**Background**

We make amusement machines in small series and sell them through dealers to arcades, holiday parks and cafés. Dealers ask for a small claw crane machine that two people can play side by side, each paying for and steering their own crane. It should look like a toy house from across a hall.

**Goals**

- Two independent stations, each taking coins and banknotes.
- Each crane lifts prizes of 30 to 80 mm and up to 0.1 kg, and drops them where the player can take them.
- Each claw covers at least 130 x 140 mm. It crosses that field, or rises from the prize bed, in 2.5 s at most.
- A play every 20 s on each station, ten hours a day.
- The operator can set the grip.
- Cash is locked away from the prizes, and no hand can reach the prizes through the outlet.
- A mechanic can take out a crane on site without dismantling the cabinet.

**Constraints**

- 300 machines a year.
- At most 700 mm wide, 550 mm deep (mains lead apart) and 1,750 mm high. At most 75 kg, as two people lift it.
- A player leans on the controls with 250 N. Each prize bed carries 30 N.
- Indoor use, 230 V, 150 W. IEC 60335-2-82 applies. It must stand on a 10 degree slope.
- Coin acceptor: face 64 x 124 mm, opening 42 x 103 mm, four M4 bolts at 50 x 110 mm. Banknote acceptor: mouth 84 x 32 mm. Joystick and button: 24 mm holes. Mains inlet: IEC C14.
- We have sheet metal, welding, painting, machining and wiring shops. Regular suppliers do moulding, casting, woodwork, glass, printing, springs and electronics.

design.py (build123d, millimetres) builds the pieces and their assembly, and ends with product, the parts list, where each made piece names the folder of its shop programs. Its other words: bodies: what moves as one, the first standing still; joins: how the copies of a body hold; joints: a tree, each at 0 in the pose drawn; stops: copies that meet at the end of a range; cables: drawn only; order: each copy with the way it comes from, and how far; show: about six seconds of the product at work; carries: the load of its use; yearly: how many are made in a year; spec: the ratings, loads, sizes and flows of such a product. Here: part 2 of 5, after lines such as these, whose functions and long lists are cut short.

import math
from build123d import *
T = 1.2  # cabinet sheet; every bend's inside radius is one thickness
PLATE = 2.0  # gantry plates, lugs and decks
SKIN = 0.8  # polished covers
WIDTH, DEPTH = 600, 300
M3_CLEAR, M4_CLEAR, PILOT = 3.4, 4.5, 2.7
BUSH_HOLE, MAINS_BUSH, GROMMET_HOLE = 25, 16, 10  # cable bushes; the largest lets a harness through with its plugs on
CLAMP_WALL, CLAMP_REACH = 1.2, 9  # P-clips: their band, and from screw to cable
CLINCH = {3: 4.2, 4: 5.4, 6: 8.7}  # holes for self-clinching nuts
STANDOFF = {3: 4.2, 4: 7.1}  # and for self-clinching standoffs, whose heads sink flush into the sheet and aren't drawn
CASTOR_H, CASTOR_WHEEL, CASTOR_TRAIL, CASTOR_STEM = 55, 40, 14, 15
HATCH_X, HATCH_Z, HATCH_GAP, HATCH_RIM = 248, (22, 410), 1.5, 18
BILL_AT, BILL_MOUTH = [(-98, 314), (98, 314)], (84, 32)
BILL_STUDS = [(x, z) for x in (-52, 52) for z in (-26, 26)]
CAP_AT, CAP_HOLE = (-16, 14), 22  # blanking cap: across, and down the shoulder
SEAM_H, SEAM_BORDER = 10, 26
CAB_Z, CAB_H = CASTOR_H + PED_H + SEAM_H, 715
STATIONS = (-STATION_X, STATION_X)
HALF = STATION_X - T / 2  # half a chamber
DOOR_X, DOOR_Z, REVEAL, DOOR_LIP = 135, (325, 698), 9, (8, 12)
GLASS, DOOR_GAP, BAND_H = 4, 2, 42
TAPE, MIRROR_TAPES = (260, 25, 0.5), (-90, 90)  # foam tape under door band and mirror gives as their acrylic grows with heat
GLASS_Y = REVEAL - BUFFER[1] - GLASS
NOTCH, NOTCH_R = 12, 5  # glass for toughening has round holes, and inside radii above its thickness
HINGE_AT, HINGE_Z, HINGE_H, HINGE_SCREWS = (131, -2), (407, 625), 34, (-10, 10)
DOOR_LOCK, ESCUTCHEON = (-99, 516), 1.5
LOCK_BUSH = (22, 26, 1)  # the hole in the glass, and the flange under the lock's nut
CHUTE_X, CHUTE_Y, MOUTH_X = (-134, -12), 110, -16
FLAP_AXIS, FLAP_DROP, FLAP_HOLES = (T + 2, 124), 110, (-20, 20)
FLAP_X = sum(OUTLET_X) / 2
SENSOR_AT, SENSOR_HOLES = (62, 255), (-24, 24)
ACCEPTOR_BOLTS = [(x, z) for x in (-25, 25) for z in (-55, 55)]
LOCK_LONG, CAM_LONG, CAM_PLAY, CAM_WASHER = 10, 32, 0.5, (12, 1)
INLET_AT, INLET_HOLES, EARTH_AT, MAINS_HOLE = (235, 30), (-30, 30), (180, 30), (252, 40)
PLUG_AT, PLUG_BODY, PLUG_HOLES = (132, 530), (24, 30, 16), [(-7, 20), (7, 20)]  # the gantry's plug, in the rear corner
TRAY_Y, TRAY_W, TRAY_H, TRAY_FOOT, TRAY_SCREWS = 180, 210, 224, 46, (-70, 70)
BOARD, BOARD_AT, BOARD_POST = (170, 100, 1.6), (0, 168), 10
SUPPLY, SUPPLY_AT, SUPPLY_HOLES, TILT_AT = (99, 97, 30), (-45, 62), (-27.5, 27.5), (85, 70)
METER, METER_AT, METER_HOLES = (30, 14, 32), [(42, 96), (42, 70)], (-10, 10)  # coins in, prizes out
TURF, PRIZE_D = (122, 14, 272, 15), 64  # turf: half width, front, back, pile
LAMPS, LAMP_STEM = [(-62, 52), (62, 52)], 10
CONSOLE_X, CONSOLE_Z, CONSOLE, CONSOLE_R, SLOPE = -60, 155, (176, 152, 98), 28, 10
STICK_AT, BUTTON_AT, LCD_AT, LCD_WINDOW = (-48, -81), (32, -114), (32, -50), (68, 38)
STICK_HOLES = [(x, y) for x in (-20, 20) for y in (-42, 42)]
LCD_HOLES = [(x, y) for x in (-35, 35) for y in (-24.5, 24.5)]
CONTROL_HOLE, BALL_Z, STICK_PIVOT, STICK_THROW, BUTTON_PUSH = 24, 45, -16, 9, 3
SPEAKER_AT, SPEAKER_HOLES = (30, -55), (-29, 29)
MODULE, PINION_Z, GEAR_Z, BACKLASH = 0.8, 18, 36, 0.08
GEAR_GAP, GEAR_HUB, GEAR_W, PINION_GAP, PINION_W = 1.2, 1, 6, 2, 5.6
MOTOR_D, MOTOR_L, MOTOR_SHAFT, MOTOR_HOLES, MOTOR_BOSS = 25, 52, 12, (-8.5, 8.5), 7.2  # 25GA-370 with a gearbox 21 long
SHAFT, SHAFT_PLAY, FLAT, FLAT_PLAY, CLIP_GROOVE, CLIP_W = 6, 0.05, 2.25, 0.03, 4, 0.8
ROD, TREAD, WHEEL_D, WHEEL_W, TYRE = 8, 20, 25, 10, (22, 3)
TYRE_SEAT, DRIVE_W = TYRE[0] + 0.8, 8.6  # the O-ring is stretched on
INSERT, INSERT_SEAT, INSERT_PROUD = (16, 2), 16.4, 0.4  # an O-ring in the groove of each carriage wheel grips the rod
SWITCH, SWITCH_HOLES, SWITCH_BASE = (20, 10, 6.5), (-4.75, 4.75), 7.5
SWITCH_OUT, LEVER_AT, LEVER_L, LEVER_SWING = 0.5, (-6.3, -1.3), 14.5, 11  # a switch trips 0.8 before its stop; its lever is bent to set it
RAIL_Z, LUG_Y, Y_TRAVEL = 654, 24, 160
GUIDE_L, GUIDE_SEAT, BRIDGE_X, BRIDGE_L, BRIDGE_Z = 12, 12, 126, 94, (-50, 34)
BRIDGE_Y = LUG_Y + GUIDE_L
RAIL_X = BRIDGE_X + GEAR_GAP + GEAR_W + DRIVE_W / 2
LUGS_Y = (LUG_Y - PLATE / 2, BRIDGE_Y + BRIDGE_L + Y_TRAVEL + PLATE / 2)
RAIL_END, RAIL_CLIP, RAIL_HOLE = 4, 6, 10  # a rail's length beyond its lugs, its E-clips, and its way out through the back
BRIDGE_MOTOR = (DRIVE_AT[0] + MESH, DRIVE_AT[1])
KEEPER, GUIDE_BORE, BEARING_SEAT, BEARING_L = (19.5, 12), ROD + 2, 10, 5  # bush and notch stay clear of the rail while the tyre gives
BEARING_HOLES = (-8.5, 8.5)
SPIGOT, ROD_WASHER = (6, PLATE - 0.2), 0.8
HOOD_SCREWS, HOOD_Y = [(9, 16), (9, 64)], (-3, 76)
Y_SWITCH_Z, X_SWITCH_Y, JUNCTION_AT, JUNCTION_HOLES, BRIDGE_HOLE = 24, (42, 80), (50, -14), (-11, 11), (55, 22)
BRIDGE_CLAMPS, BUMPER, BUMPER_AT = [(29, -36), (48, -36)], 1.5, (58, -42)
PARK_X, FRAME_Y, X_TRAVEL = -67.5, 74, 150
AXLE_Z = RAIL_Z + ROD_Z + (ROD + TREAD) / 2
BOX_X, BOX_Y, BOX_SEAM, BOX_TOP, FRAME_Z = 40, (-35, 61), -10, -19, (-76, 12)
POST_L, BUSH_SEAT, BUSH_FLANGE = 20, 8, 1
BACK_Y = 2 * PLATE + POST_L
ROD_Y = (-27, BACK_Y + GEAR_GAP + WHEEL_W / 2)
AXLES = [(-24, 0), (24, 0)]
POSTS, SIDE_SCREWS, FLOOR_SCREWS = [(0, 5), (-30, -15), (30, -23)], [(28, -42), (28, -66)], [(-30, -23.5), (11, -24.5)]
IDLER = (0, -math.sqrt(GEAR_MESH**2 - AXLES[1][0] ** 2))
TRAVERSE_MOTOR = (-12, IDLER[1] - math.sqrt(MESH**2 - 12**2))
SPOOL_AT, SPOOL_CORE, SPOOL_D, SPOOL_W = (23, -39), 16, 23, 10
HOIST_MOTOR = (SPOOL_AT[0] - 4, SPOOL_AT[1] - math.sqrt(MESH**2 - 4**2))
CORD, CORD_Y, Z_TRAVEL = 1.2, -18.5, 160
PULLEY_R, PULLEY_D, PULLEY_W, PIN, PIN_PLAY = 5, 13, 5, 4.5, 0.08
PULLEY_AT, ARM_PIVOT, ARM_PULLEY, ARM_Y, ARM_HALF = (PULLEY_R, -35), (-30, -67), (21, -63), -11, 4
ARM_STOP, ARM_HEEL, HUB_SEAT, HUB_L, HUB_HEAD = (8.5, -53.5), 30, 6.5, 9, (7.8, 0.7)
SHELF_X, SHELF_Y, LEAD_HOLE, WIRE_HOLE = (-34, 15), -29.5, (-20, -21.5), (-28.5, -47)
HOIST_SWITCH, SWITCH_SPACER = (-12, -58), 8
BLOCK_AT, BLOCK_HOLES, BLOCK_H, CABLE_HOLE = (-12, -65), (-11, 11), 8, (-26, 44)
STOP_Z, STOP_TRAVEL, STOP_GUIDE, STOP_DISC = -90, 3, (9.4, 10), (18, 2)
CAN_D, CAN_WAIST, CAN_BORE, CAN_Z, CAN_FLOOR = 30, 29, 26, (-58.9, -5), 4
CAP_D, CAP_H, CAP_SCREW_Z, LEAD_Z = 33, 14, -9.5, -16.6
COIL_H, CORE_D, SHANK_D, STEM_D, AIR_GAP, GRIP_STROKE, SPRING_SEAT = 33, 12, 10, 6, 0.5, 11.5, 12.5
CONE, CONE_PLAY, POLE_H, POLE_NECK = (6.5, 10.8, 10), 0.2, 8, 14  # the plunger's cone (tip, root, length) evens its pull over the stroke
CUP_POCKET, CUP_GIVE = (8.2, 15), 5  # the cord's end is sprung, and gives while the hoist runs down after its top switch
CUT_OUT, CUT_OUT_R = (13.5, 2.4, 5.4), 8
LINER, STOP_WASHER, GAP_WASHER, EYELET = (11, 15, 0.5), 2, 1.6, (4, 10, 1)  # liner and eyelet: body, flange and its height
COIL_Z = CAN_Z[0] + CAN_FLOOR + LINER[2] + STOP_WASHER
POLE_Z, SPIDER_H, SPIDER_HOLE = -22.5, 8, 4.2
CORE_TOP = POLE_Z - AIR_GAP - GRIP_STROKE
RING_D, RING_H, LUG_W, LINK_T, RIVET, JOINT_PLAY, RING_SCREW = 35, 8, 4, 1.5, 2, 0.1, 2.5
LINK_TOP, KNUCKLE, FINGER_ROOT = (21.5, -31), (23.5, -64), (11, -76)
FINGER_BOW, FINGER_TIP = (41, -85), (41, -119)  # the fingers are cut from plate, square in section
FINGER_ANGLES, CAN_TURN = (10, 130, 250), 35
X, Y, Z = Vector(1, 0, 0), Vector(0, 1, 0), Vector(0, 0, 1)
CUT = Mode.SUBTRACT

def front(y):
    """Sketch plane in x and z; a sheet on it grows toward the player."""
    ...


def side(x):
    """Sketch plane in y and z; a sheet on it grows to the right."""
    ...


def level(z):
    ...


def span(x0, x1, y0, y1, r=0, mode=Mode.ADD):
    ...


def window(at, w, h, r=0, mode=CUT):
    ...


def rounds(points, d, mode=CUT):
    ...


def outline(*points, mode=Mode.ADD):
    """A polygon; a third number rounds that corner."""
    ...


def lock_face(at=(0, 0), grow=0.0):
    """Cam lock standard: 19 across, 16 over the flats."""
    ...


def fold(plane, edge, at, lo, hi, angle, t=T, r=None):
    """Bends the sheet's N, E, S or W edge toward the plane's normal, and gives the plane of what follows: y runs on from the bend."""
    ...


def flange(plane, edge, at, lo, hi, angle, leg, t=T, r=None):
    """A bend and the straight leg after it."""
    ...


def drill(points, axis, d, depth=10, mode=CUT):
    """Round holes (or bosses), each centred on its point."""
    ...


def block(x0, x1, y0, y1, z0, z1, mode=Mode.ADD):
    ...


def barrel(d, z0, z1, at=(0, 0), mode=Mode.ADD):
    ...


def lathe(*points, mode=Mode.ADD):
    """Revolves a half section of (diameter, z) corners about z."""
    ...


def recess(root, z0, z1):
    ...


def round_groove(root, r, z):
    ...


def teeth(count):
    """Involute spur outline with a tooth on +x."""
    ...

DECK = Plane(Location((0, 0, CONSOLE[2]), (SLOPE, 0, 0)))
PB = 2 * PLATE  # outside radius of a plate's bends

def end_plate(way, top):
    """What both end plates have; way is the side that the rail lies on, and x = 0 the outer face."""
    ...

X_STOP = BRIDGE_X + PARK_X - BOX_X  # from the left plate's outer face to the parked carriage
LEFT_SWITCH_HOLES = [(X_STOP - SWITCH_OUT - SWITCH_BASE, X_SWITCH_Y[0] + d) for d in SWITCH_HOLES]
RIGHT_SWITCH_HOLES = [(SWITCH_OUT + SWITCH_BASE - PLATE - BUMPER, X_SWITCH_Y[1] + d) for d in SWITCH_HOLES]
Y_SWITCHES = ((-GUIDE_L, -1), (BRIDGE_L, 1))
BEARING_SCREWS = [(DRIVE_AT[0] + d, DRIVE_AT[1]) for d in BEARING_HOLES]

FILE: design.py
def make_left_plate():
    with BuildPart() as part:
        face = end_plate(-1, BRIDGE_Z[1] - PB)
        flange(face, "N", BRIDGE_Z[1] - PB, HOOD_SCREWS[0][1] - 7, HOOD_SCREWS[1][1] + 7, 90, 11, PLATE)
        flange(face, "S", BRIDGE_Z[0] + PB, X_SWITCH_Y[0] - 13, X_SWITCH_Y[0] + 13, 90, X_STOP - PB, PLATE)
        drill([(0, *BRIDGE_MOTOR)], X, MOTOR_BOSS)
        drill([(0, BRIDGE_MOTOR[0] + d, BRIDGE_MOTOR[1]) for d in MOTOR_HOLES], X, M3_CLEAR)
        drill([(*p, BRIDGE_Z[1]) for p in HOOD_SCREWS], Z, CLINCH[3])
        drill([(*p, BRIDGE_Z[0]) for p in LEFT_SWITCH_HOLES], Z, 2)
        drill([(*p, BRIDGE_Z[1]) for p in LEFT_SWITCH_HOLES], Z, M4_CLEAR)  # a straight driver reaches the switch's screws
    return part.part


def make_right_plate():
    shelf = X_SWITCH_Y[1] - SWITCH[0] / 2
    with BuildPart() as part:
        with BuildSketch(side(-PLATE)):
            span(-GUIDE_L, BRIDGE_L, KEEPER[1] + PLATE, BRIDGE_Z[1] + 1, 2)
            span(PB, shelf - PLATE, BRIDGE_Z[0], 0, 2)
        extrude(amount=PLATE)
        face = end_plate(1, BRIDGE_Z[1])
        flange(face, "S", BRIDGE_Z[0] + PB, shelf, BRIDGE_L - PB, 90, 8, PLATE)
        for y in (PB, BRIDGE_L - PB):
            block(-5, 5, y - 1.5, y + 1.5, KEEPER[1], KEEPER[1] + PLATE, CUT)
        drill([(0, y - way * (SWITCH_OUT + SWITCH_BASE), Y_SWITCH_Z + d) for y, way in Y_SWITCHES for d in SWITCH_HOLES], X, 2)
        drill([(*p, BRIDGE_Z[0]) for p in RIGHT_SWITCH_HOLES], Z, 2)
        drill([(0, JUNCTION_AT[0] + d, JUNCTION_AT[1]) for d in JUNCTION_HOLES], X, M3_CLEAR)
        drill([(0, *p) for p in BRIDGE_CLAMPS + BEARING_SCREWS], X, 3)
        drill([(0, *BRIDGE_HOLE)], X, GROMMET_HOLE)
    return part.part


def make_motor_hood():
    face, x0, x1 = level(0), PLATE + 0.5, 50
    with BuildPart() as part:
        with BuildSketch(face):
            span(x0, x1, HOOD_Y[0] + 2 * SKIN, HOOD_Y[1] - 2 * SKIN)
            rounds(HOOD_SCREWS, M3_CLEAR)
        extrude(amount=SKIN)
        flange(face, "N", HOOD_Y[1] - 2 * SKIN, x0, x1, -90, 11, SKIN)
        fold(face, "S", HOOD_Y[0] + 2 * SKIN, x0, x1, -90, SKIN)
        with BuildSketch(front(HOOD_Y[0] + SKIN)):
            outline((x0, -SKIN), (x1, -SKIN), (x1, -22, 3), (21, -80, 2), (x0, -80, 2))
        extrude(amount=SKIN)
    return part.part


END_THREAD = (4, 11, 3.3, 14)  # M4 and its depth, the tap drill and its depth


def blind_thread(z, way):
    for d, depth in (END_THREAD[:2], END_THREAD[2:]):
        barrel(d, z, z + way * depth, mode=CUT)


RAIL_FROM, RAIL_LEAD = LUGS_Y[0] - PLATE / 2 - RAIL_END, 0.6
RAIL_L, CROSS_ROD_L = LUGS_Y[1] + PLATE / 2 + RAIL_END - RAIL_FROM, 2 * (BRIDGE_X - PLATE + SPIGOT[1])
RAIL_GROOVES = (RAIL_END - 0.2 - CLIP_W, RAIL_L - RAIL_END + 0.2)
CROSS_ROD_END = [(SPIGOT[0] - 0.6, 0), (SPIGOT[0], 0.3), (SPIGOT[0], SPIGOT[1]), (ROD, SPIGOT[1])]


def make_rail():
    """With its clips off it slides out through the back, and the gantry comes out by the door."""
    with BuildPart() as part:
        barrel(ROD, 0, RAIL_L)
        chamfer(part.edges().filter_by(GeomType.CIRCLE), RAIL_LEAD)
        for z in RAIL_GROOVES:  # DIN 6799 E-clips
            recess(RAIL_CLIP, z, z + CLIP_W)
    return part.part


def make_cross_rod():
    with BuildPart() as part:
        lathe((0, 0), *CROSS_ROD_END, *((d, CROSS_ROD_L - z) for d, z in CROSS_ROD_END[::-1]), (0, CROSS_ROD_L))
        blind_thread(0, 1)
        blind_thread(CROSS_ROD_L, -1)
    return part.part


# Shafts: length, and the stretches that carry a flat
AXLE_FROM = ROD_Y[0] - WHEEL_W / 2 - 2.5
AXLE_L = ROD_Y[1] + WHEEL_W / 2 + 2.5 - AXLE_FROM
SPOOL_FROM = CORD_Y - SPOOL_W / 2 - 2.5
SPOOL_SHAFT_L = BACK_Y + GEAR_GAP + 2.5 - SPOOL_FROM
DRIVE_L = 2 * (RAIL_X + DRIVE_W / 2 + 2.5)
SHAFTS = {
    "axle": (AXLE_L, [(0, -AXLE_FROM - 1), (AXLE_L - WHEEL_W - 2.7, AXLE_L)]),
    "spool": (SPOOL_SHAFT_L, [(0, -SPOOL_FROM - 1)]),
    "drive": (DRIVE_L, [(0, DRIVE_W + GEAR_W + 2.7), (DRIVE_L - DRIVE_W - 2.7, DRIVE_L)]),
}
CLIP_AT = 2.5 - CLIP_W  # from a shaft's end to its groove


def shaft(length, flats):
    d = SHAFT - SHAFT_PLAY
    lathe((0, 0), (SHAFT - 0.6, 0), (d, 0.3), (d, length - 0.3), (SHAFT - 0.6, length), (0, length))
    for z in (CLIP_AT, length - CLIP_AT - CLIP_W):  # DIN 6799 E-clips
        recess(CLIP_GROOVE, z, z + CLIP_W)
    for z0, z1 in flats:
        block(FLAT, SHAFT, -SHAFT, SHAFT, z0, z1, CUT)


def make_drive_shaft():
    with BuildPart() as part:
        shaft(*SHAFTS["drive"])
    return part.part


def make_axle():
    with BuildPart() as part:
        shaft(*SHAFTS["axle"])
    return part.part


def make_spool_shaft():
    with BuildPart() as part:
        shaft(*SHAFTS["spool"])
    return part.part


def stepped(*steps, lead=0.3):
    """The outside of a turned bush: (diameter, z up to which it runs) from z = 0, with a lead-in at its far end."""
    points, z = [], 0
    for d, to in steps:
        points += [(d, z), (d, to)]
        z = to
    return [*points[:-1], (d, z - lead), (d - 2 * lead, z)]


def keyed(length, d=SHAFT, flat=FLAT + FLAT_PLAY):
    """Cuts a D-hole, its flat toward +x."""
    extrude(Face(Wire.make_circle(d / 2)).cut(Face.make_rect(d, d).moved(Location((flat + d / 2, 0)))), length, dir=Z, mode=CUT)


GROOVE_R = ROD / 2  # a wheel's groove is a little wider than the rod
GROOVE_PLAY = 0.15


def rod_groove(root):
    for dz in (-GROOVE_PLAY, GROOVE_PLAY):
        round_groove(root, GROOVE_R, WHEEL_W / 2 + dz)
    recess(root, WHEEL_W / 2 - GROOVE_PLAY, WHEEL_W / 2 + GROOVE_PLAY)


def make_wheel():
    with BuildPart() as part:
        barrel(WHEEL_D, 0, WHEEL_W)
        keyed(WHEEL_W)
        rod_groove(TREAD - 2 * INSERT_PROUD)
        round_groove(INSERT_SEAT, INSERT[1] / 2, WHEEL_W / 2)
        recess(INSERT_SEAT + INSERT[1], (WHEEL_W - INSERT[1]) / 2, (WHEEL_W + INSERT[1]) / 2)
    return part.part


def make_idler_wheel():
    with BuildPart() as part:
        barrel(WHEEL_D, 0, WHEEL_W)
        barrel(SHAFT, 0, WHEEL_W, mode=CUT)
        rod_groove(TREAD)
    return part.part


def make_drive_wheel():
    with BuildPart() as part:
        barrel(WHEEL_D, 0, DRIVE_W)
        keyed(DRIVE_W)
        round_groove(TYRE_SEAT, TYRE[1] / 2, DRIVE_W / 2)
    return part.part


# Plain turned bushes: bore, then (diameter, z) steps
SLEEVE_BORE, IDLER_X, STAKE_PLAY = 3.1, RAIL_X - BRIDGE_X - WHEEL_W / 2, 0.04
BUSHES = {
    "shaft spacer": (SHAFT + 0.1, (10, GEAR_W)),
    "axle spacer": (SHAFT + 0.1, (22, 9), (12, -ROD_Y[0] - WHEEL_W / 2 - GEAR_GAP - GEAR_W)),
    "wheel sleeve": (4.1, (10, IDLER_X - 0.2), (SHAFT - PIN_PLAY, IDLER_X + WHEEL_W + 0.2)),
    "right bearing": (SHAFT + 0.1, (25, BEARING_L), (BEARING_SEAT - STAKE_PLAY, BEARING_L + PLATE + GEAR_GAP - 0.3)),
    "idler sleeve": (4.1, (8, GEAR_GAP - 0.2), (SHAFT - PIN_PLAY, GEAR_GAP + GEAR_W + 0.2)),
    "pulley post": (SLEEVE_BORE, (5.5, -CORD_Y - PULLEY_W / 2 - 0.2), (PIN - PIN_PLAY, -CORD_Y + PULLEY_W / 2 + 0.2)),
    "arm post": (SLEEVE_BORE, (8, -ARM_Y - HUB_L - 0.1), (PIN - PIN_PLAY, -ARM_Y + PLATE + HUB_HEAD[1] + 0.1)),
    "arm sleeve": (SLEEVE_BORE, (6, ARM_Y - PLATE - CORD_Y - PULLEY_W / 2 - 0.2), (PIN - PIN_PLAY, ARM_Y - PLATE - CORD_Y + PULLEY_W / 2 + 0.2)),
    "door sleeve": (4.1, (10, HATCH_GAP - 0.5), (SHAFT - PIN_PLAY, HATCH_GAP + T + 1.2)),
    "stop collar": (5, (16, 1.5), (9, HOIST_SWITCH[1] - FRAME_Z[0] - STOP_GUIDE[1] - STOP_TRAVEL)),
}


def bush(name):
    bore, *steps = BUSHES[name]
    with BuildPart() as part:
        lathe((bore, 0), *stepped(*steps), (bore, steps[-1][1]))
    return part.part


# Bushes whose end is staked over behind a plate: bore, body (diameter, length), the plate's hole, head (diameter, height)
STAKED = {
    "guide bush": (GUIDE_BORE, (15, GUIDE_L), GUIDE_SEAT, (13.4, 0.7)),
    "left bearing": (SHAFT + 0.1, (17, BEARING_L), BEARING_SEAT, (11.6, GEAR_GAP - 0.3)),
    "arm hub": (PIN, (9, HUB_L), HUB_SEAT, HUB_HEAD),
    "stop guide": (6, (STOP_GUIDE[0], STOP_GUIDE[1] - PLATE), BUSH_SEAT, (9.6, SKIN)),
}


def unstaked(bore, body, hole, head):
    """The bush as it is turned: what stands out of the plate has the head's volume."""
    seat = hole - STAKE_PLAY
    return bore, body, (seat, round(body[1] + PLATE + head[1] * (head[0] ** 2 - bore**2) / (seat**2 - bore**2), 1))


BUSHES |= {name: unstaked(*sizes) for name, sizes in STAKED.items()}


def staked(name):
    bore, body, hole, head = STAKED[name]
    behind_plate = body[1] + PLATE
    with BuildPart() as part:
        barrel(body[0], 0, body[1])
        barrel(hole - STAKE_PLAY, body[1], behind_plate)
        barrel(head[0], behind_plate, behind_plate + head[1])
        barrel(bore, 0, behind_plate + head[1], mode=CUT)
    return part.part


def make_guide_bush():
    return staked("guide bush")


def make_left_bearing():
    return staked("left bearing")


def make_right_bearing():
    with BuildPart() as part:
        add(bush("right bearing"))
        drill([(x, 0, 0) for x in BEARING_HOLES], Z, M3_CLEAR, 2 * BEARING_L)
    return part.part


def make_arm_hub():
    """Long enough to keep the slack arm from cocking on its post."""
    return staked("arm hub")


def make_shaft_spacer():
    return bush("shaft spacer")


def make_axle_spacer():
    return bush("axle spacer")


def make_wheel_sleeve():
    return bush("wheel sleeve")


def make_idler_sleeve():
    return bush("idler sleeve")


def make_pulley_post():
    return bush("pulley post")


def make_arm_post():
    return bush("arm post")


def make_arm_sleeve():
    return bush("arm sleeve")


def make_door_sleeve():
    return bush("door sleeve")


def make_stop_guide():
    return staked("stop guide")


def make_stop_collar():
    return bush("stop collar")


GEAR_BOSS, GEAR_RIM, GEAR_WEB = 10, 22.5, (2.5, 4.5)
GATE_X, GATE_BOSS = -8, (2.2, 2.5)  # the gate stands on a boss in the pocket, outside the face that runs on the bearing


def gear_body():
    extrude(teeth(GEAR_Z).moved(Location((0, 0, GEAR_HUB))), GEAR_W - GEAR_HUB, dir=Z)
    barrel(GEAR_BOSS, 0, GEAR_W)
    for floor, way in zip(GEAR_WEB, (-1, 1)):
        pocket = Face.make_rect((GEAR_RIM - GEAR_BOSS) / 2, 2 * GEAR_W, Plane.XZ.shift_origin(((GEAR_RIM + GEAR_BOSS) / 4, 0, floor + way * GEAR_W)))
        revolve(pocket.fillet_2d(0.6, pocket.vertices()), Axis.Z, mode=CUT)
    with Locations((GATE_X, 0, GEAR_WEB[0] / 2)):
        Cone(GATE_BOSS[0] / 2, GATE_BOSS[1] / 2, GEAR_WEB[0])


def make_gear():
    with BuildPart() as part:
        gear_body()
        keyed(GEAR_W, SHAFT + 0.03)
    return part.part


def make_idler_gear():
    with BuildPart() as part:
        gear_body()
        barrel(SHAFT + 0.15, 0, GEAR_W, mode=CUT)
    return part.part


PINION_BORE, PINION_FLAT, MOTOR_FLAT = 4.03, 1.52, 1.5


def make_pinion():
    with BuildPart() as part:
        extrude(teeth(PINION_Z), PINION_W, dir=Z)
        keyed(PINION_W, PINION_BORE, PINION_FLAT)
    return part.part


# ---------------------------------------------------------------- carriage
HOIST_SWITCH_HOLES = [(HOIST_SWITCH[0] + d, HOIST_SWITCH[1] + SWITCH_OUT + SWITCH_BASE) for d in SWITCH_HOLES]
MOTOR_SCREWS = [(x + d, z) for x, z in (TRAVERSE_MOTOR, HOIST_MOTOR) for d in MOTOR_HOLES]


def make_carriage_frame():
    face, x, low = front(PLATE), BOX_X - SKIN - PB, FRAME_Z[0] + PB
    with BuildPart() as part:
        with BuildSketch(face):
            outline((-x, low), (x, low), (x, FRAME_Z[1], 4), (-x, FRAME_Z[1], 4))
            rounds(AXLES + [SPOOL_AT], BUSH_SEAT)
            rounds([TRAVERSE_MOTOR, HOIST_MOTOR], MOTOR_BOSS)
            rounds([WIRE_HOLE], GROMMET_HOLE)
            rounds(MOTOR_SCREWS, M3_CLEAR)
            rounds(POSTS, STANDOFF[3])
            rounds([ARM_STOP], STANDOFF[4])
            rounds([PULLEY_AT, ARM_PIVOT], 3)
            rounds([IDLER], CLINCH[4])
            rounds(HOIST_SWITCH_HOLES + [(BLOCK_AT[0] + x, BLOCK_AT[1]) for x in BLOCK_HOLES], 2)
        extrude(amount=PLATE)
        for edge, at in (("W", -x), ("E", x)):
            flange(face, edge, at, low, BOX_TOP - 8, -90, SIDE_SCREWS[0][0] + 6 - PB, PLATE)
        flange(face, "S", low, *SHELF_X, 90, -SHELF_Y - PLATE, PLATE)
        drill([(way * BOX_X, *p) for way in (-1, 1) for p in SIDE_SCREWS], X, CLINCH[3], 6)
        drill([(*p, FRAME_Z[0]) for p in FLOOR_SCREWS], Z, CLINCH[3])
        drill([(0, CORD_Y, FRAME_Z[0])], Z, BUSH_SEAT)
        drill([(*LEAD_HOLE, FRAME_Z[0])], Z, GROMMET_HOLE)
    return part.part


def make_back_plate():
    x = BOX_X - SKIN - PB
    with BuildPart() as part:
        with BuildSketch(front(0)):
            outline((-x, -20, 2), (6, -20, 3), (13, -46.5, 3), (x, -46.5, 3), (x, FRAME_Z[1], 4), (-x, FRAME_Z[1], 4))
            rounds(AXLES + [SPOOL_AT], BUSH_SEAT)
            rounds(POSTS, M3_CLEAR)
        extrude(amount=PLATE)
    return part.part


def cover_flanges(face, way, deep, top):
    """The four walls of a carriage cover; the top passes close under a cross rod and keeps the wheels on it."""
    x, z0, z1 = BOX_X - 2 * SKIN, FRAME_Z[0] + SKIN, BOX_TOP - 2 * SKIN
    extrude(face.location * Face.make_rect(2 * x, z1 - z0).moved(Location((0, (z0 + z1) / 2))), SKIN, dir=face.z_dir)
    flange(face, "N", z1, -x, x, way * 90, top - 2 * SKIN, SKIN)
    for edge, at, lo, hi in (("S", z0, -x, x), ("W", -x, z0, z1), ("E", x, z0, z1)):
        flange(face, edge, at, lo, hi, way * 90, deep - 2 * SKIN, SKIN)


def make_front_cover():
    deep = BOX_SEAM - 0.3 - BOX_Y[0]
    with BuildPart() as part:
        cover_flanges(front(BOX_Y[0] + SKIN), -1, deep, deep)
        drill([(*p, FRAME_Z[0]) for p in FLOOR_SCREWS], Z, M3_CLEAR)
        with BuildSketch(level(FRAME_Z[0] - 2)):
            span(LEAD_HOLE[0] - 6, 6.5, LEAD_HOLE[1] - 6, 0, 3)
        extrude(amount=4, mode=CUT)
    return part.part


def make_rear_cover():
    with BuildPart() as part:
        cover_flanges(front(BOX_Y[1]), 1, BOX_Y[1] - BOX_SEAM, BOX_Y[1] - ROD_Y[1] + ROD / 2)
        drill([(way * BOX_X, *p) for way in (-1, 1) for p in SIDE_SCREWS], X, M3_CLEAR)
        drill([(*CABLE_HOLE, FRAME_Z[0])], Z, GROMMET_HOLE)
    return part.part


SPOOL_L, SPOOL_FLANGE, SPOOL_HUB = -CORD_Y + SPOOL_W / 2 - GEAR_GAP - GEAR_W, 1.5, 10
SPOOL_HOLE = (1.4, SPOOL_CORE / 2 + 0.8)  # diameter, and how far out


def make_spool():
    """From its outer face; the cord is knotted behind the hole in the flange."""
    with BuildPart() as part:
        barrel(SPOOL_D, 0, SPOOL_L)
        keyed(SPOOL_L)
        recess(SPOOL_CORE, SPOOL_FLANGE, SPOOL_W - SPOOL_FLANGE)
        recess(SPOOL_HUB, SPOOL_W, SPOOL_L)
        barrel(SPOOL_HOLE[0], 0, SPOOL_FLANGE, (SPOOL_HOLE[1], 0), CUT)
    return part.part


PULLEY_ROOT, PULLEY_GROOVE = 2 * PULLEY_R - CORD, 2


def make_pulley():
    with BuildPart() as part:
        barrel(PULLEY_D, 0, PULLEY_W)
        barrel(PIN, 0, PULLEY_W, mode=CUT)
        round_groove(PULLEY_ROOT, PULLEY_GROOVE / 2, PULLEY_W / 2)
        recess(PULLEY_ROOT + PULLEY_GROOVE, (PULLEY_W - PULLEY_GROOVE) / 2, (PULLEY_W + PULLEY_GROOVE) / 2)
    return part.part


ARM_END = (ARM_PULLEY[0] - ARM_PIVOT[0], ARM_PULLEY[1] - ARM_PIVOT[1])


def make_slack_arm():
    """From its pivot. The taut cord holds it up against the arm stop, with its tab on the landing switch; slack, it drops on its heel."""
    face, switch, top, reach = front(0), HOIST_SWITCH[0] - ARM_PIVOT[0], HOIST_SWITCH[1] - ARM_PIVOT[1] - PB, -ARM_Y - PLATE - 0.7
    tab, horn, high = (switch - 4.5, switch + 2.5), ARM_STOP[0] - ARM_PIVOT[0] - 1.5, ARM_STOP[1] - STANDOFF[4] / 2 - ARM_PIVOT[1]
    with BuildPart() as part:
        with BuildSketch(face):
            outline((0, -ARM_HALF), (ARM_HEEL, -ARM_HALF), (ARM_END[0], ARM_END[1] - 5), (ARM_END[0], high), (horn, high), (horn, ARM_HALF, 1), (0, ARM_HALF))
            rounds([(0, 0)], HUB_SEAT + 4, Mode.ADD)
            rounds([ARM_END], 2 * (high - ARM_END[1]), Mode.ADD)
            span(*tab, 0, top)
            rounds([(0, 0)], HUB_SEAT)
            rounds([ARM_END], 3)
        extrude(amount=PLATE)
        with BuildSketch(fold(face, "N", top, *tab, -90, PLATE)):
            span(*tab, 0, reach)
            span(tab[0], switch + LEVER_AT[0] + LEVER_L + 1.5, 1.2, reach)
        extrude(amount=PLATE)
    return part.part


def make_switch_spacer():
    """Stands between the two hoist switches."""
    x, z = HOIST_SWITCH
    with BuildPart() as part:
        with BuildSketch(front(0)):
            span(x - 10, x + 10, z + 1, z + 13, 1)
            rounds(HOIST_SWITCH_HOLES, 2.2)
        extrude(amount=SWITCH_SPACER)
    return part.part


STOP_L, STOP_NECK = HOIST_SWITCH[1] - STOP_Z, BUSHES["stop collar"][-1][1]
STOP_SHOULDER = FRAME_Z[0] - SKIN - STOP_Z  # meets the stop guide, so that the cord's pull goes into the frame and not into the switch
BUSHES["top stop"] = (2.8, STOP_DISC, (6.8, STOP_SHOULDER), (5.93, STOP_L - STOP_NECK), (4.96, STOP_L))
STOP_MOUTH = 5  # countersunk, where the swinging cord bends
STOP_SPRING = (0.5, 8, STOP_SHOULDER - STOP_DISC[1], 19)  # wire, outside, fitted, free


def make_top_stop():
    with BuildPart() as part:
        add(bush("top stop"))
        lathe((0, 0), (STOP_MOUTH, 0), (0, STOP_MOUTH / 2), mode=CUT)
    return part.part


def coil_spring(wire, outer, fitted, _):
    with BuildPart() as part:
        barrel(outer, 0, fitted)
        barrel(outer - 2 * wire, 0, fitted, mode=CUT)
    return part.part


def make_stop_spring():
    return coil_spring(*STOP_SPRING)


# ---------------------------------------------------------------- claw
CAN_L, STEM_HOLE, CAP_BORE, CORD_HOLE, LEAD_MOUTH = CAN_Z[1] - CAN_Z[0], LINER[0], CAN_D + 0.15, EYELET[0] + 0.2, 4.2
CAN_LEAD, CAP_EDGE, RING_BORE, COLLAR_BORE = 0.5, 1, CAN_WAIST + 0.1, CAN_WAIST + 0.3
CAN_SHOULDER = LINK_TOP[1] + 1.5 * RING_H + JOINT_PLAY - CAN_Z[0]  # rings and collar are pushed up against it, which sets the fingers
CAN_OUTSIDE = [(CAN_WAIST - 2 * CAN_LEAD, 0), (CAN_WAIST, CAN_LEAD), (CAN_WAIST, CAN_SHOULDER), (CAN_D, CAN_SHOULDER)]
CAN_MOUTH = [(CAN_BORE + 2 * CAN_LEAD, CAN_L), (CAN_BORE, CAN_L - CAN_LEAD)]


def make_claw_housing():
    """From its underside."""
    with BuildPart() as part:
        lathe((STEM_HOLE, 0), *CAN_OUTSIDE, (CAN_D, CAN_L - CAN_LEAD), (CAN_D - 2 * CAN_LEAD, CAN_L), *CAN_MOUTH, (CAN_BORE, CAN_FLOOR), (STEM_HOLE, CAN_FLOOR))
        drill([(0, 0, CAP_SCREW_Z - CAN_Z[0])], X, M3_CLEAR, CAN_D + 2)
        drill([(0, -CAN_D / 2, LEAD_Z - CAN_Z[0])], Y, LEAD_MOUTH)
    return part.part


def make_claw_cap():
    with BuildPart() as part:
        lathe((CORD_HOLE, 0), (CAP_D - 2 * CAP_EDGE, 0), (CAP_D, -CAP_EDGE), (CAP_D, -CAP_H), (CAP_BORE, -CAP_H), (CAP_BORE, CAN_Z[1]), (CORD_HOLE, CAN_Z[1]))
        drill([(0, 0, CAP_SCREW_Z)], X, M3_CLEAR, CAP_D + 2)
    return part.part


POLE_D, POLE_FACE = CAN_BORE - 0.15, CAN_Z[1] - POLE_Z
EYELET_SEAT = (EYELET[1] + 0.5, EYELET[2])
POLE_L, NECK_L = POLE_FACE + CONE[2], CAN_Z[1] - COIL_Z - COIL_H
POLE = [(POLE_D, 0), (POLE_D, POLE_H), (POLE_NECK, POLE_H), (POLE_NECK, NECK_L), (CORE_D, NECK_L), (CORE_D, POLE_L)]
POLE_CONE = [(CONE[1] + CONE_PLAY, POLE_L), (CONE[0] + CONE_PLAY, POLE_FACE)]


def make_pole_piece():
    """From its top, where the cord's cup lies in a pocket. The room round its neck takes the joints of the coil's lead."""
    with BuildPart() as part:
        lathe((0, 0), *POLE, *POLE_CONE, (0, POLE_FACE))
        for d, depth in (CUP_POCKET, EYELET_SEAT):
            barrel(d, 0, depth, mode=CUT)
        drill([(0, 0, CAN_Z[1] - CAP_SCREW_Z)], X, 3, CAN_BORE + 2)
    return part.part


CUP_Z, CUP_L, CUP_FLANGE, KNOT = CAN_Z[1] - CUP_POCKET[1], CUP_POCKET[1] - EYELET[2] - CUP_GIVE, 1, (4.5, 7)
BUSHES["cord cup"] = (1.5, (CUP_POCKET[0] - 0.2, CUP_FLANGE), (5.8, CUP_L))
CORD_SPRING = (0.8, 7.8, CUP_L + CUP_GIVE - CUP_FLANGE, 16)  # 7 N fitted, more than claw, prize and top stop ask; 19 N at the end


def make_cord_cup():
    """The cord is knotted inside it."""
    with BuildPart() as part:
        add(bush("cord cup"))
        barrel(KNOT[0], 0, KNOT[1], mode=CUT)
    return part.part


def make_cord_spring():
    return coil_spring(*CORD_SPRING)


SPIDER_TOP = FINGER_ROOT[1] + SPIDER_H / 2
STEM_L, SHANK_L, PLUNGER_L, SPRING_BORE = GAP_WASHER + 0.1, COIL_Z - SPIDER_TOP, CORE_TOP - SPIDER_TOP, 5.5
PLUNGER = [(STEM_D, 0), (STEM_D, STEM_L), (SHANK_D, STEM_L), (SHANK_D, SHANK_L), (CORE_D, SHANK_L), (CORE_D, PLUNGER_L - CONE[2]), (CONE[1], PLUNGER_L - CONE[2]), (CONE[0], PLUNGER_L)]
CLAW_SPRING = (0.3, 5, POLE_Z - CORE_TOP + SPRING_SEAT, 30)


def make_plunger():
    """From the end of its stem. The shank takes the flux from the housing's floor; nylon washers end its stroke both ways, so that no steel sticks to steel."""
    with BuildPart() as part:
        lathe((0, 0), *PLUNGER, (0, PLUNGER_L))
        barrel(SPRING_BORE, PLUNGER_L - SPRING_SEAT, PLUNGER_L, mode=CUT)
        blind_thread(0, 1)
    return part.part


def make_claw_spring():
    return coil_spring(*CLAW_SPRING)


def make_claw_ring():
    with BuildPart() as part:
        barrel(RING_D, 0, RING_H)
        barrel(RING_BORE, 0, RING_H, mode=CUT)
        drill([(RING_D / 2, 0, RING_H / 2)], X, RING_SCREW)
    return part.part


def three_lugs(reach, near, far, h):
    """Three lugs beside the fingers' planes, each with its rivet hole."""
    for turn in (0, 120, 240):
        with Locations(Rot(0, 0, turn)):
            block(3, reach + 3.2, near, far, -h / 2, h / 2)
            drill([(reach, (near + far) / 2, 0)], Y, RIVET, LUG_W + 1, CUT)


SET_TURN = 60  # the set screws stand between two fingers
SET_WAY = X.rotate(Axis.Z, SET_TURN)


def make_link_collar():
    with BuildPart() as part:
        barrel(RING_D, -RING_H / 2, RING_H / 2)
        three_lugs(LINK_TOP[0], PLATE / 2 - LUG_W, PLATE / 2, RING_H)
        barrel(COLLAR_BORE, -RING_H, RING_H, mode=CUT)
        drill([SET_WAY * RING_D / 2], SET_WAY, RING_SCREW)
    return part.part

def make_spider():
    with BuildPart() as part:
        barrel(14, -SPIDER_H / 2, SPIDER_H / 2)
        three_lugs(FINGER_ROOT[0], PLATE / 2 + JOINT_PLAY, PLATE / 2 + JOINT_PLAY + LUG_W, SPIDER_H)
        barrel(SPIDER_HOLE, -SPIDER_H, SPIDER_H, mode=CUT)
    return part.part


def make_finger():
    """In the claw's radial plane, from its root."""
    knuckle, bow, tip = (Vector(p) - Vector(FINGER_ROOT) for p in (KNUCKLE, FINGER_BOW, FINGER_TIP))
    with BuildPart() as part:
        with BuildSketch(front(PLATE / 2)):
            with BuildLine():
                ThreePointArc(knuckle + (1, 1.4), bow + (1.3, 0.5), tip + (0.9, -0.3))
                Line(tip + (0.9, -0.3), tip + (-0.9, 0.3))
                ThreePointArc(tip + (-0.9, 0.3), bow + (-1.3, -0.5), knuckle + (-1, -1.4))
                Line(knuckle + (-1, -1.4), knuckle + (1, 1.4))
            make_face()
            with Locations(knuckle / 2):
                SlotCenterToCenter(knuckle.length, 6.2, math.degrees(math.atan2(knuckle.Y, knuckle.X)))
            rounds([(0, 0)], RIVET + 0.1)
            rounds([knuckle], RIVET)
        extrude(amount=PLATE)
    return part.part


def make_link():
    """From its upper pivot."""
    x, z = KNUCKLE[0] - LINK_TOP[0], KNUCKLE[1] - LINK_TOP[1]
    with BuildPart() as part:
        with BuildSketch(front(LINK_T)):
            outline((-3.3, 3.3, 2.5), (7, 3.3, 5), (x + 3.6, z - 3.3, 3), (x - 3.3, z - 3.3, 3), (0, -5, 1.5), (-3.3, -3.3, 2))
            rounds([(0, 0), (x, z)], RIVET + 0.1)
        extrude(amount=LINK_T)
    return part.part


# ---------------------------------------------------------------- standard parts
def hexagon(af, z0, z1):
    extrude(Face(Wire.make_polygon([Vector(af / math.sqrt(3), 0, z0).rotate(Axis.Z, 60 * k) for k in range(6)])), z1 - z0, dir=Z)


def make_button_screw(d, length):
    head, high = {3: (5.7, 1.65), 4: (7.6, 2.2), 6: (10.5, 3.3)}[d]
    with BuildPart() as part:
        lathe((0, -length), (d, -length), (d, 0), (head, 0), (head, 0.15 * high), (0.9 * head, 0.4 * high), (0.4 * head, high), (0, high))
    return part.part


def make_cap_screw(d, length):
    with BuildPart() as part:
        lathe((0, -length), (d, -length), (d, 0), (1.9 * d, 0), (1.9 * d, d), (0, d))
    return part.part


def make_tapping_screw(d=3.5, length=9.5):
    with BuildPart() as part:
        lathe((0, -length), (0.7, -length), (d, 2.8 - length), (d, 0), (6.6, 0), (6.6, 1.7), (4.5, 2.9), (0, 2.9))
    return part.part


def make_thumb_screw():
    with BuildPart() as part:
        lathe((0, -8), (4, -8), (4, 0), (8, 0), (8, 6), (16, 6), (16, 9.5), (0, 9.5))
    return part.part


def make_pin(d, z0, z1):
    """Studs and set screws."""
    with BuildPart() as part:
        barrel(d, z0, z1)
    return part.part


def make_nut(d, af, high):
    with BuildPart() as part:
        hexagon(af, 0, high)
        barrel(d, 0, high, mode=CUT)
    return part.part


def make_lock_nut(d, af, high, top):
    with BuildPart() as part:
        hexagon(af, 0, high)
        barrel(0.94 * af, high, top)
        barrel(d, 0, top, mode=CUT)
    return part.part


def make_ring(bore, *steps, start=0):
    """Washers, clinch nuts, standoffs, knurled nuts and bushes: (diameter, z up to which it runs)."""
    with BuildPart() as part:
        for d, to in steps:
            barrel(d, start, to)
            start = to
        barrel(bore, -50, 50, mode=CUT)
    return part.part


def make_snap_bush(hole, wall, grips=None):
    """A cable bush: its flange stands on z = 0, and its barb catches behind the wall. A strain relief grips a cable of that size."""
    catch, bore = -wall - 0.05, grips + 0.1 if grips else hole - 2.4
    with BuildPart() as part:
        lathe((bore, 1), (hole + 2, 1), (hole + 2, 0), (hole - 0.1, 0), (hole - 0.1, catch), (hole + 0.7, catch), (hole + 0.7, catch - 0.4), (hole - 0.6, catch - 1.8), (bore, catch - 1.8))
    return part.part


def make_cable_clamp(d):
    """A P-clip, from its screw; the cable runs along y."""
    eye = (CLAMP_REACH, 0, d / 2 + CLAMP_WALL)
    with BuildPart() as part:
        block(-4, CLAMP_REACH, -4, 4, 0, 2 * CLAMP_WALL)
        drill([eye], Y, d + 2 * CLAMP_WALL, 8, Mode.ADD)
        drill([eye], Y, d)
        drill([(0, 0, 0)], Z, M3_CLEAR)
    return part.part


def make_clip(groove, outside):
    with BuildPart() as part:
        with BuildSketch():
            Circle(outside / 2)
            Circle(groove / 2, mode=CUT)
            span(0, outside, -0.42 * groove, 0.42 * groove, 0, CUT)
        extrude(amount=0.7)
    return part.part


def make_rivet(grip):  # pivots: semi-tubular, and rolled over against a shim so that they keep their play; drawn solid
    with BuildPart() as part:
        lathe((0, -grip - 1.2), (2.4, -grip - 0.8), (3.5, -grip), (RIVET, -grip), (RIVET, 0), (3.5, 0), (2.4, 0.8), (0, 1.2))
    return part.part


def make_o_ring(bore, cord):
    with BuildPart() as part:
        Torus((bore + cord) / 2, cord / 2)
    return part.part


def make_bumper(d, high):
    with BuildPart() as part:
        lathe((0, 0), (d, 0), (0.85 * d, -high), (0, -high))
    return part.part


# ---------------------------------------------------------------- bought units
def make_motor():
    with BuildPart() as part:
        lathe((0, -MOTOR_L - 1.5), (7, -MOTOR_L - 1.5), (7, -MOTOR_L), (MOTOR_D - 0.6, -MOTOR_L), (MOTOR_D - 0.6, -21), (MOTOR_D, -21), (MOTOR_D, 0), (7, 0), (7, 2.5), (4.1, 2.5), (4.1, -8), (0, -8))
        for x in MOTOR_HOLES:
            barrel(3, -5, 0, (x, 0), CUT)
            block(x - 0.3, x + 0.3, -1, 1, -MOTOR_L - 2, -MOTOR_L)
    return part.part


def make_motor_shaft():
    with BuildPart() as part:
        barrel(4, -7.9, MOTOR_SHAFT)
        block(MOTOR_FLAT, 3, -3, 3, PLATE + PINION_GAP, MOTOR_SHAFT, CUT)
    return part.part


def make_switch():
    """From the plane of its pressed lever's tip."""
    long, high, thick = SWITCH
    with BuildPart() as part:
        block(-long / 2, long / 2, -thick / 2, thick / 2, -SWITCH_OUT - high, -SWITCH_OUT)
        drill([(x, 0, -SWITCH_OUT - SWITCH_BASE) for x in SWITCH_HOLES], Y, 2.2)
        block(LEVER_AT[0] - 1.2, long, -2, 2, LEVER_AT[1] - 0.7, 0, CUT)
        drill([(LEVER_AT[0], 0, LEVER_AT[1])], Y, 0.9)
        for x in (-8, 0, 8):
            block(x - 0.3, x + 0.3, -1, 1, -SWITCH_OUT - high - 3, -SWITCH_OUT - high)
    return part.part


def make_switch_lever():
    """From its hinge."""
    with BuildPart() as part:
        with BuildSketch(front(1.8)):
            outline((0, -0.15), (LEVER_L, -LEVER_AT[1] - 0.3), (LEVER_L, -LEVER_AT[1]), (0, 0.15))
        extrude(amount=3.6)
        drill([(0, 0, 0)], Y, 0.8, SWITCH[2], Mode.ADD)
    return part.part


def make_coil():
    """A window in the bobbin's upper cheek lets the cut-out lie on the winding."""
    with BuildPart() as part:
        lathe((CORE_D + 0.2, 0), (25.7, 0), (25.7, 1.5), (24.5, 1.5), (24.5, COIL_H - 1.5), (25.7, COIL_H - 1.5), (25.7, COIL_H), (CORE_D + 0.2, COIL_H))
        block(-7, 7, CUT_OUT_R - 0.2, CUT_OUT_R + CUT_OUT[1] + 0.2, COIL_H - 1.5, COIL_H, CUT)
    return part.part


def make_coil_cut_out():
    long, thick, high = CUT_OUT
    with BuildPart() as part:
        block(-long / 2, long / 2, 0, thick, 0, high)
    return part.part


def make_junction():
    with BuildPart() as part:
        block(-18, 18, -5, 5, 0, 9)
        drill([(x, 0, 0) for x in JUNCTION_HOLES], Z, 3, 12)
    return part.part


def make_gantry_plug():
    """Plug and socket, mated; an ear holds them to the wall."""
    w, h, deep = PLUG_BODY
    with BuildPart() as part:
        block(-w / 2, w / 2, -h / 2, h / 2, 0, deep)
        block(-w / 2, w / 2, -1, 0, deep - 1, deep, CUT)
        block(-w / 2, w / 2, 0, PLUG_HOLES[0][1] + 5, 0, 2 * CLAMP_WALL)
        drill([(*p, 0) for p in PLUG_HOLES], Z, M3_CLEAR)
    return part.part


def make_meter():
    w, h, deep = METER
    with BuildPart() as part:
        block(-w / 2, w / 2, -h / 2, h / 2, 0, deep)
        block(-11, 11, -3, 3, deep - 1, deep, CUT)
        drill([(x, 0, 0) for x in METER_HOLES], Z, 3, 12)
    return part.part


def make_terminal_block():
    with BuildPart() as part:
        block(-14, 14, -4, 4, 0, BLOCK_H)
        drill([(x, 0, 0) for x in BLOCK_HOLES], Z, 2.2, 3 * BLOCK_H)
    return part.part


def make_castor():
    with BuildPart() as part:
        barrel(10, 0, CASTOR_STEM)
        barrel(36, -10, 0)
        for x in (-12, 10):
            with BuildSketch(side(x)):
                outline((-12, -9), (14, -9), (CASTOR_TRAIL + 8, CASTOR_WHEEL / 2 - CASTOR_H - 7, 5), (CASTOR_TRAIL - 7, CASTOR_WHEEL / 2 - CASTOR_H - 7, 5))
            extrude(amount=2)
        drill([(0, CASTOR_TRAIL, CASTOR_WHEEL / 2 - CASTOR_H)], X, 6, 26, Mode.ADD)
        block(-9, 9, 12, 40, -12.5, -10)  # brake pedal
    return part.part


def make_castor_wheel():
    with BuildPart() as part:
        lathe((6.1, -9.8), (14, -9.8), (14, -9), (CASTOR_WHEEL - 4, -9), (CASTOR_WHEEL, -6), (CASTOR_WHEEL, 6), (CASTOR_WHEEL - 4, 9), (14, 9), (14, 9.8), (6.1, 9.8))
    return part.part


def make_lock_barrel():
    with BuildPart() as part:
        extrude(lock_face(), LOCK_LONG, dir=-Z)
        lathe((0, 0), (23, 0), (23, 2), (19, 5), (0, 5))
        barrel(14.1, -LOCK_LONG, 5, mode=CUT)
        barrel(16.1, 3, 5, mode=CUT)
    return part.part


def make_lock_plug():
    with BuildPart() as part:
        barrel(14, -LOCK_LONG - 0.2, 3.05)
        barrel(16, 3.05, 5)
        block(-3.5, 3.5, -3.5, 3.5, -LOCK_LONG - 2.2, -LOCK_LONG)
        block(-1, 1, -5, 5, 0, 5, CUT)
        barrel(4, -LOCK_LONG - 3, -LOCK_LONG + 6, mode=CUT)
    return part.part


def make_lock_cam(grip):
    """Offset cam whose tip lies just behind a wall that is grip deep."""
    low, high = -LOCK_LONG - 2.2, -grip - 2 - CAM_PLAY
    with BuildPart() as part:
        with BuildSketch(side(-7)):
            outline((-7, low), (15.5, low), (21, high), (CAM_LONG, high), (CAM_LONG, high + 2), (19.5, high + 2), (14, low + 2), (-7, low + 2))
        extrude(amount=14)
        block(-3.55, 3.55, -3.55, 3.55, low - 1, low + 3, CUT)
        barrel(2 * CAM_LONG - 0.1, low - 1, high + 3, mode=Mode.INTERSECT)
    return part.part


def make_glass():
    """From its hinges' axis."""
    with BuildPart() as part:
        with BuildSketch(front(GLASS_Y + GLASS - HINGE_AT[1])):
            span(DOOR_GAP - DOOR_X - HINGE_AT[0], 0, DOOR_Z[0] + DOOR_GAP, DOOR_Z[1] - DOOR_GAP, 1)
            for z in HINGE_Z:
                window((0, z), 2 * NOTCH, HINGE_H + 2, NOTCH_R)
            rounds([(DOOR_LOCK[0] - HINGE_AT[0], DOOR_LOCK[1])], LOCK_BUSH[0])
        extrude(amount=GLASS)
    return part.part


def make_hinge_post():
    back, h = REVEAL - HINGE_AT[1], HINGE_H / 2
    with BuildPart() as part:
        block(-3.7, 2.7, 4.5, back, -h, h)
        barrel(3, -h, h)
        for way in (-1, 1):
            barrel(7.4, way * 8.1, way * h)
            block(-3.7, 3.7, 0, back - 1.5, way * 8.1, way * h)
        drill([(-1, back, z) for z in HINGE_SCREWS], Y, 3, 12)
    return part.part


def make_hinge_clamp():
    """Its jaws are drawn with their gaskets."""
    face, h = GLASS_Y - HINGE_AT[1], HINGE_H / 2
    with BuildPart() as part:
        with BuildSketch(level(-h)):
            span(-24, -4.5, -2, face, 2)
            span(-24, -9, face - 3, face)
        extrude(amount=HINGE_H)
        block(0.5 - NOTCH, -9, 0, face + GLASS + 1, NOTCH_R - h, h - NOTCH_R)
        block(-24, -9, face + GLASS, face + GLASS + 4, -h, h)
        barrel(7.4, -8, 8)
        block(-6, 0, -2, 2, -8, 8)
        barrel(3.1, -8, 8, mode=CUT)
    return part.part


def make_flap_leaf(way):
    """One leaf of a butt hinge along x: the upper has the outer knuckles and the pin."""
    with BuildPart() as part:
        block(-28, 28, -2, -1, way * 2.3, way * 16)
        for x0, x1 in ((-28, -10.1), (10.1, 28)) if way > 0 else ((-10, 10),):
            drill([((x0 + x1) / 2, 0, 0)], X, 4, x1 - x0, Mode.ADD)
            block(x0, x1, -2, -1, 0, way * 3)
        drill([(0, 0, 0)], X, 1.8 if way > 0 else 1.9, 56, Mode.ADD if way > 0 else CUT)
        drill([(x, 0, way * 11) for x in FLAP_HOLES], Y, M3_CLEAR)
    return part.part


ACCEPTOR_FACE = (64, 124, 5)


def make_coin_acceptor():
    w, h, t = ACCEPTOR_FACE
    with BuildPart() as part:
        with BuildSketch():
            RectangleRounded(w, h, 6)
        extrude(amount=t)
        chamfer(part.edges().group_by(Axis.Z)[-1], 1.5)
        block(-20, 20, -50, 50, -105, 0)
        barrel(30, t, t + 3, (-2, 34))
        block(-3.5, -0.5, 21, 47, -10, t + 3, CUT)  # coin slot
        block(-11, -7, -48, -18, -10, t, CUT)  # return slot
        block(-15, 6, -56, -48, t, t + 12)  # return cup
        block(-15, -13, -48, -28, t, t + 9)
        block(14, 22, -8, 10, t, t + 1)  # display
        with Locations(Location((0, -12, t + 5), (0, 0, -48))):
            Box(28, 9, 10)  # reject lever
        drill([(*p, 0) for p in ACCEPTOR_BOLTS], Z, M4_CLEAR, 2 * t)
    return part.part


def make_bill_acceptor():
    with BuildPart() as part:
        block(-58, 58, -33, 33, -3, 0)
        block(-43, 43, -165, 33, -85, 0)
        block(-BILL_MOUTH[0] / 2, BILL_MOUTH[0] / 2, -BILL_MOUTH[1] / 2, BILL_MOUTH[1] / 2, 0, 18)
        block(-37, 37, -4, 9, 6, 18, CUT)
        block(-37, 37, -4, -1, -20, 18, CUT)
        drill([(*p, 0) for p in BILL_STUDS], Z, M4_CLEAR)
    return part.part


FLANGE = 3.2  # mounting flanges of joystick and display


def make_stick_base():
    """From the deck's underside. A square gate ends the lever's throw."""
    pivot, throw = STICK_PIVOT + PLATE, math.radians(STICK_THROW)
    gate = 20 * math.tan(throw) + 4.5 / math.cos(throw)
    with BuildPart() as part:
        block(-32.5, 32.5, -47.5, 47.5, -FLANGE, 0)
        block(-28, 28, -30, 30, pivot - 20, 0)
        block(-gate, gate, -gate, gate, pivot - 21, pivot - 6, CUT)
        lathe((0, pivot - 6), (12, pivot - 6), (11, pivot), (19, 0), (0, 0), mode=CUT)
        with Locations((0, 0, pivot)):
            Sphere(7.1, mode=CUT)
        drill([(*p, 0) for p in STICK_HOLES], Z, M3_CLEAR)
    return part.part


BALL_NECK = BALL_Z - 23


def make_stick_lever():
    with BuildPart() as part:
        Sphere(7)
        barrel(9, -23, BALL_NECK - STICK_PIVOT)
        barrel(6, 0, BALL_NECK - STICK_PIVOT + 10)
    return part.part


def make_stick_ball():
    with BuildPart() as part:
        Sphere(17.5)
        lathe((0, BALL_NECK - BALL_Z), (14, BALL_NECK - BALL_Z), (22, -13), (0, -13))
        barrel(6, BALL_NECK - BALL_Z, BALL_NECK - BALL_Z + 12, mode=CUT)
    return part.part


def make_button_body():
    with BuildPart() as part:
        with BuildSketch(Plane.XZ):
            with BuildLine():
                Polyline((21, 15), (21, 18), (19.5, 19.5), (17.1, 19.5), (17.1, 8), (0, 8), (0, -30), (CONTROL_HOLE / 2, -30), (CONTROL_HOLE / 2, 0), (30, 0))
                ThreePointArc((30, 0), (27.5, 8.5), (21, 15))
            make_face()
        revolve(axis=Axis.Z)
        block(-9, 9, -5, 5, -46, -30)  # its microswitch and lamp
    return part.part


def make_button_cap():
    with BuildPart() as part:
        with BuildSketch(Plane.XZ):
            with BuildLine():
                Polyline((0, 23), (0, 8 + BUTTON_PUSH), (17, 8 + BUTTON_PUSH), (17, 20.5))
                ThreePointArc((17, 20.5), (9, 22.3), (0, 23))
            make_face()
        revolve(axis=Axis.Z)
    return part.part


def make_display():
    with BuildPart() as part:
        block(-39, 39, -28, 28, -FLANGE, 0)
        block(0.5 - LCD_WINDOW[0] / 2, LCD_WINDOW[0] / 2 - 0.5, 0.5 - LCD_WINDOW[1] / 2, LCD_WINDOW[1] / 2 - 0.5, 0, PLATE + 1.5)
        block(-28, 28, -18, 18, -10, 0)
        drill([(*p, 0) for p in LCD_HOLES], Z, 3.2)
    return part.part


def make_speaker():
    with BuildPart() as part:
        block(-33, 33, -5, 5, 0, 5)
        lathe((0, 0), (50, 0), (50, 5), (30, 12), (30, 19), (0, 19))
        lathe((0, 0), (44, 0), (14, 7), (0, 7), mode=CUT)
        drill([(x, 0, 0) for x in SPEAKER_HOLES], Z, 3, 12)
    return part.part


def make_supply():
    w, h, d = SUPPLY
    with BuildPart() as part:
        block(-w / 2, w / 2, -h / 2, h / 2, 0, d)
        block(-w / 2, 13 - w / 2, -30, 30, 16, d, CUT)  # terminal strip
        drill([(x, 0, 0) for x in SUPPLY_HOLES], Z, 3, 8)
    return part.part


def make_prize_sensor():
    with BuildPart() as part:
        block(-18, 18, -12, 12, 0, 10)
        block(-29, 29, -5, 5, 0, 2)
        drill([(x, 0, 0) for x in SENSOR_HOLES], Z, M3_CLEAR)
        drill([(x, 0, 10) for x in (-8, 8)], Z, 7, 3)
    return part.part


def make_tilt_switch():
    with BuildPart() as part:
        block(-8, 8, -14, 14, 0, 12)
        block(-5, 5, 0, 25, 0, 2)
        drill([(0, 20, 0)], Z, 4)
    return part.part


def make_inlet():
    with BuildPart() as part:
        block(-36, 36, -16, 16, 0, 3)
        block(-23.5, 23.5, -14, 14, -28, 0)
        block(-22, 2, -8, 8, -14, 3, CUT)
        block(9, 20, -9, 9, 3, 6)  # rocker
        drill([(x, 0, 0) for x in INLET_HOLES], Z, 4)
    return part.part


def make_cord_plug():
    with BuildPart() as part:
        block(-12.02, 12.02, -8.02, 8.02, -14, 3)
        block(-13, 13, -10, 10, 3, 24)
        barrel(11, 24, 34)
    return part.part


def make_wall_plug():
    with BuildPart() as part:
        lathe((0, 0), (11, 0), (13, 14), (36, 26), (36, 48), (0, 48))
        for x in (-9.5, 9.5):
            barrel(4.8, 48, 67, (x, 0))
    return part.part


def make_lamp():
    with BuildPart() as part:
        lathe((0, -9), (38, -9), (44, -6), (44, 0), (10, 0), (10, LAMP_STEM), (0, LAMP_STEM))
    return part.part


def make_led_strip():
    with BuildPart() as part:
        with BuildSketch():
            RectangleRounded(WIDTH - 2 * SEAM_BORDER - 4, DEPTH - 2 * SEAM_BORDER - 4, 14)
            RectangleRounded(WIDTH - 2 * SEAM_BORDER - 20, DEPTH - 2 * SEAM_BORDER - 20, 6, mode=CUT)
        extrude(amount=2.5)
    return part.part


def make_foam_tape():
    long, wide, thick = TAPE
    with BuildPart() as part:
        block(-long / 2, long / 2, -wide / 2, wide / 2, 0, thick)
    return part.part


def make_blanking_cap():
    r = CAP_HOLE / 2
    with BuildPart() as part:
        with BuildSketch(Plane.XZ):
            with BuildLine():
                Polyline((0, 9), (0, 7), (r - 1, 0), (r - 1, -8), (r - 0.3, -8), (r + 0.4, -T - 1), (r + 0.4, -T - 0.05), (r - 0.05, -T - 0.05), (r - 0.05, 0), (15, 0))
                ThreePointArc((15, 0), (9, 6.5), (0, 9))
            make_face()
        revolve(axis=Axis.Z)
    return part.part


def make_turf():
    half, near, far, pile = TURF
    with BuildPart() as part:
        with BuildSketch():
            span(-half, half, near, far)
            span(-HALF, MOUTH_X + 6, 0, CHUTE_Y + 6, mode=CUT)
        extrude(amount=pile)
    return part.part


def make_prize():
    r = PRIZE_D / 2
    with BuildPart() as part:
        with Locations((0, 0, 0.8 * r)):
            Sphere(r)
        with Locations(*((way * 0.55 * r, 0, 1.6 * r) for way in (-1, 1))):
            Sphere(0.3 * r)
        split(bisect_by=Plane.XY)
    return part.part


def make_earth_tag():
    with BuildPart() as part:
        with BuildSketch():
            Circle(4.5)
            span(0, 16, -2.5, 2.5)
            Circle(2.15, mode=CUT)
        extrude(amount=0.8)
    return part.part


# ---------------------------------------------------------------- places
def aim(at, z, x=None):
    """A place whose z points along z."""
    return Plane(at, x or (X if abs(z.X) < 0.5 else Y), z).location


def mesh(driver, turn, driver_teeth, at, count):
    """The turn at which a gear at `at` meshes with the one at `driver`."""
    line = math.degrees(math.atan2(at[1] - driver[1], at[0] - driver[0]))
    return line + 180 + 180 / count - (turn - line) * driver_teeth / count


FLIP = Rot(180, 0, 0)
PEDESTAL, CABINET, ROOF = Pos(0, 0, CASTOR_H), Pos(0, 0, CAB_Z), Pos(0, 0, CAB_Z + CAB_H)
STATION = [CABINET * Pos(x, 0, 0) for x in STATIONS]
CONSOLE_AT = Pos(CONSOLE_X, 0, CONSOLE_Z)
TOP = CONSOLE_AT * DECK.location
BRIDGE = Pos(0, BRIDGE_Y, RAIL_Z)
LEFT, RIGHT = (BRIDGE * Pos(way * BRIDGE_X, 0, 0) for way in (-1, 1))
CARRIAGE = Pos(PARK_X, FRAME_Y, AXLE_Z)
CLAW = CARRIAGE * Pos(0, CORD_Y, STOP_Z)
CAN = CLAW * Rot(0, 0, CAN_TURN)
FINGERS = [CLAW * Rot(0, 0, a) for a in FINGER_ANGLES]
FLAP = Pos(FLAP_X, *FLAP_AXIS)
BOARD_PLACE = aim((BOARD_AT[0], TRAY_Y + BOARD_POST, BOARD_AT[1] + T), Y, -X)
SUPPLY_PLACE = aim((SUPPLY_AT[0], TRAY_Y + T, SUPPLY_AT[1] + T), Y, -X)
WALL_PLUG = aim((468, 465, 18), Y, X)
SIDES = (-1, 1)


def facing(p, y):
    """Toward the player, at p = (x, z)."""
    return aim((p[0], y, p[1]), -Y)


def behind(p, y):
    return aim((p[0], y, p[1]), Y)


def fore(p, y, turn=0):
    """On the carriage, toward the player."""
    return CARRIAGE * facing(p, y) * Rot(0, 0, turn)


def outboard(way, p, x, turn=0):
    """On an end plate, x from its outer face, at p = (y, z)."""
    return BRIDGE * aim((way * (BRIDGE_X + x), *p), X * way) * Rot(0, 0, turn)
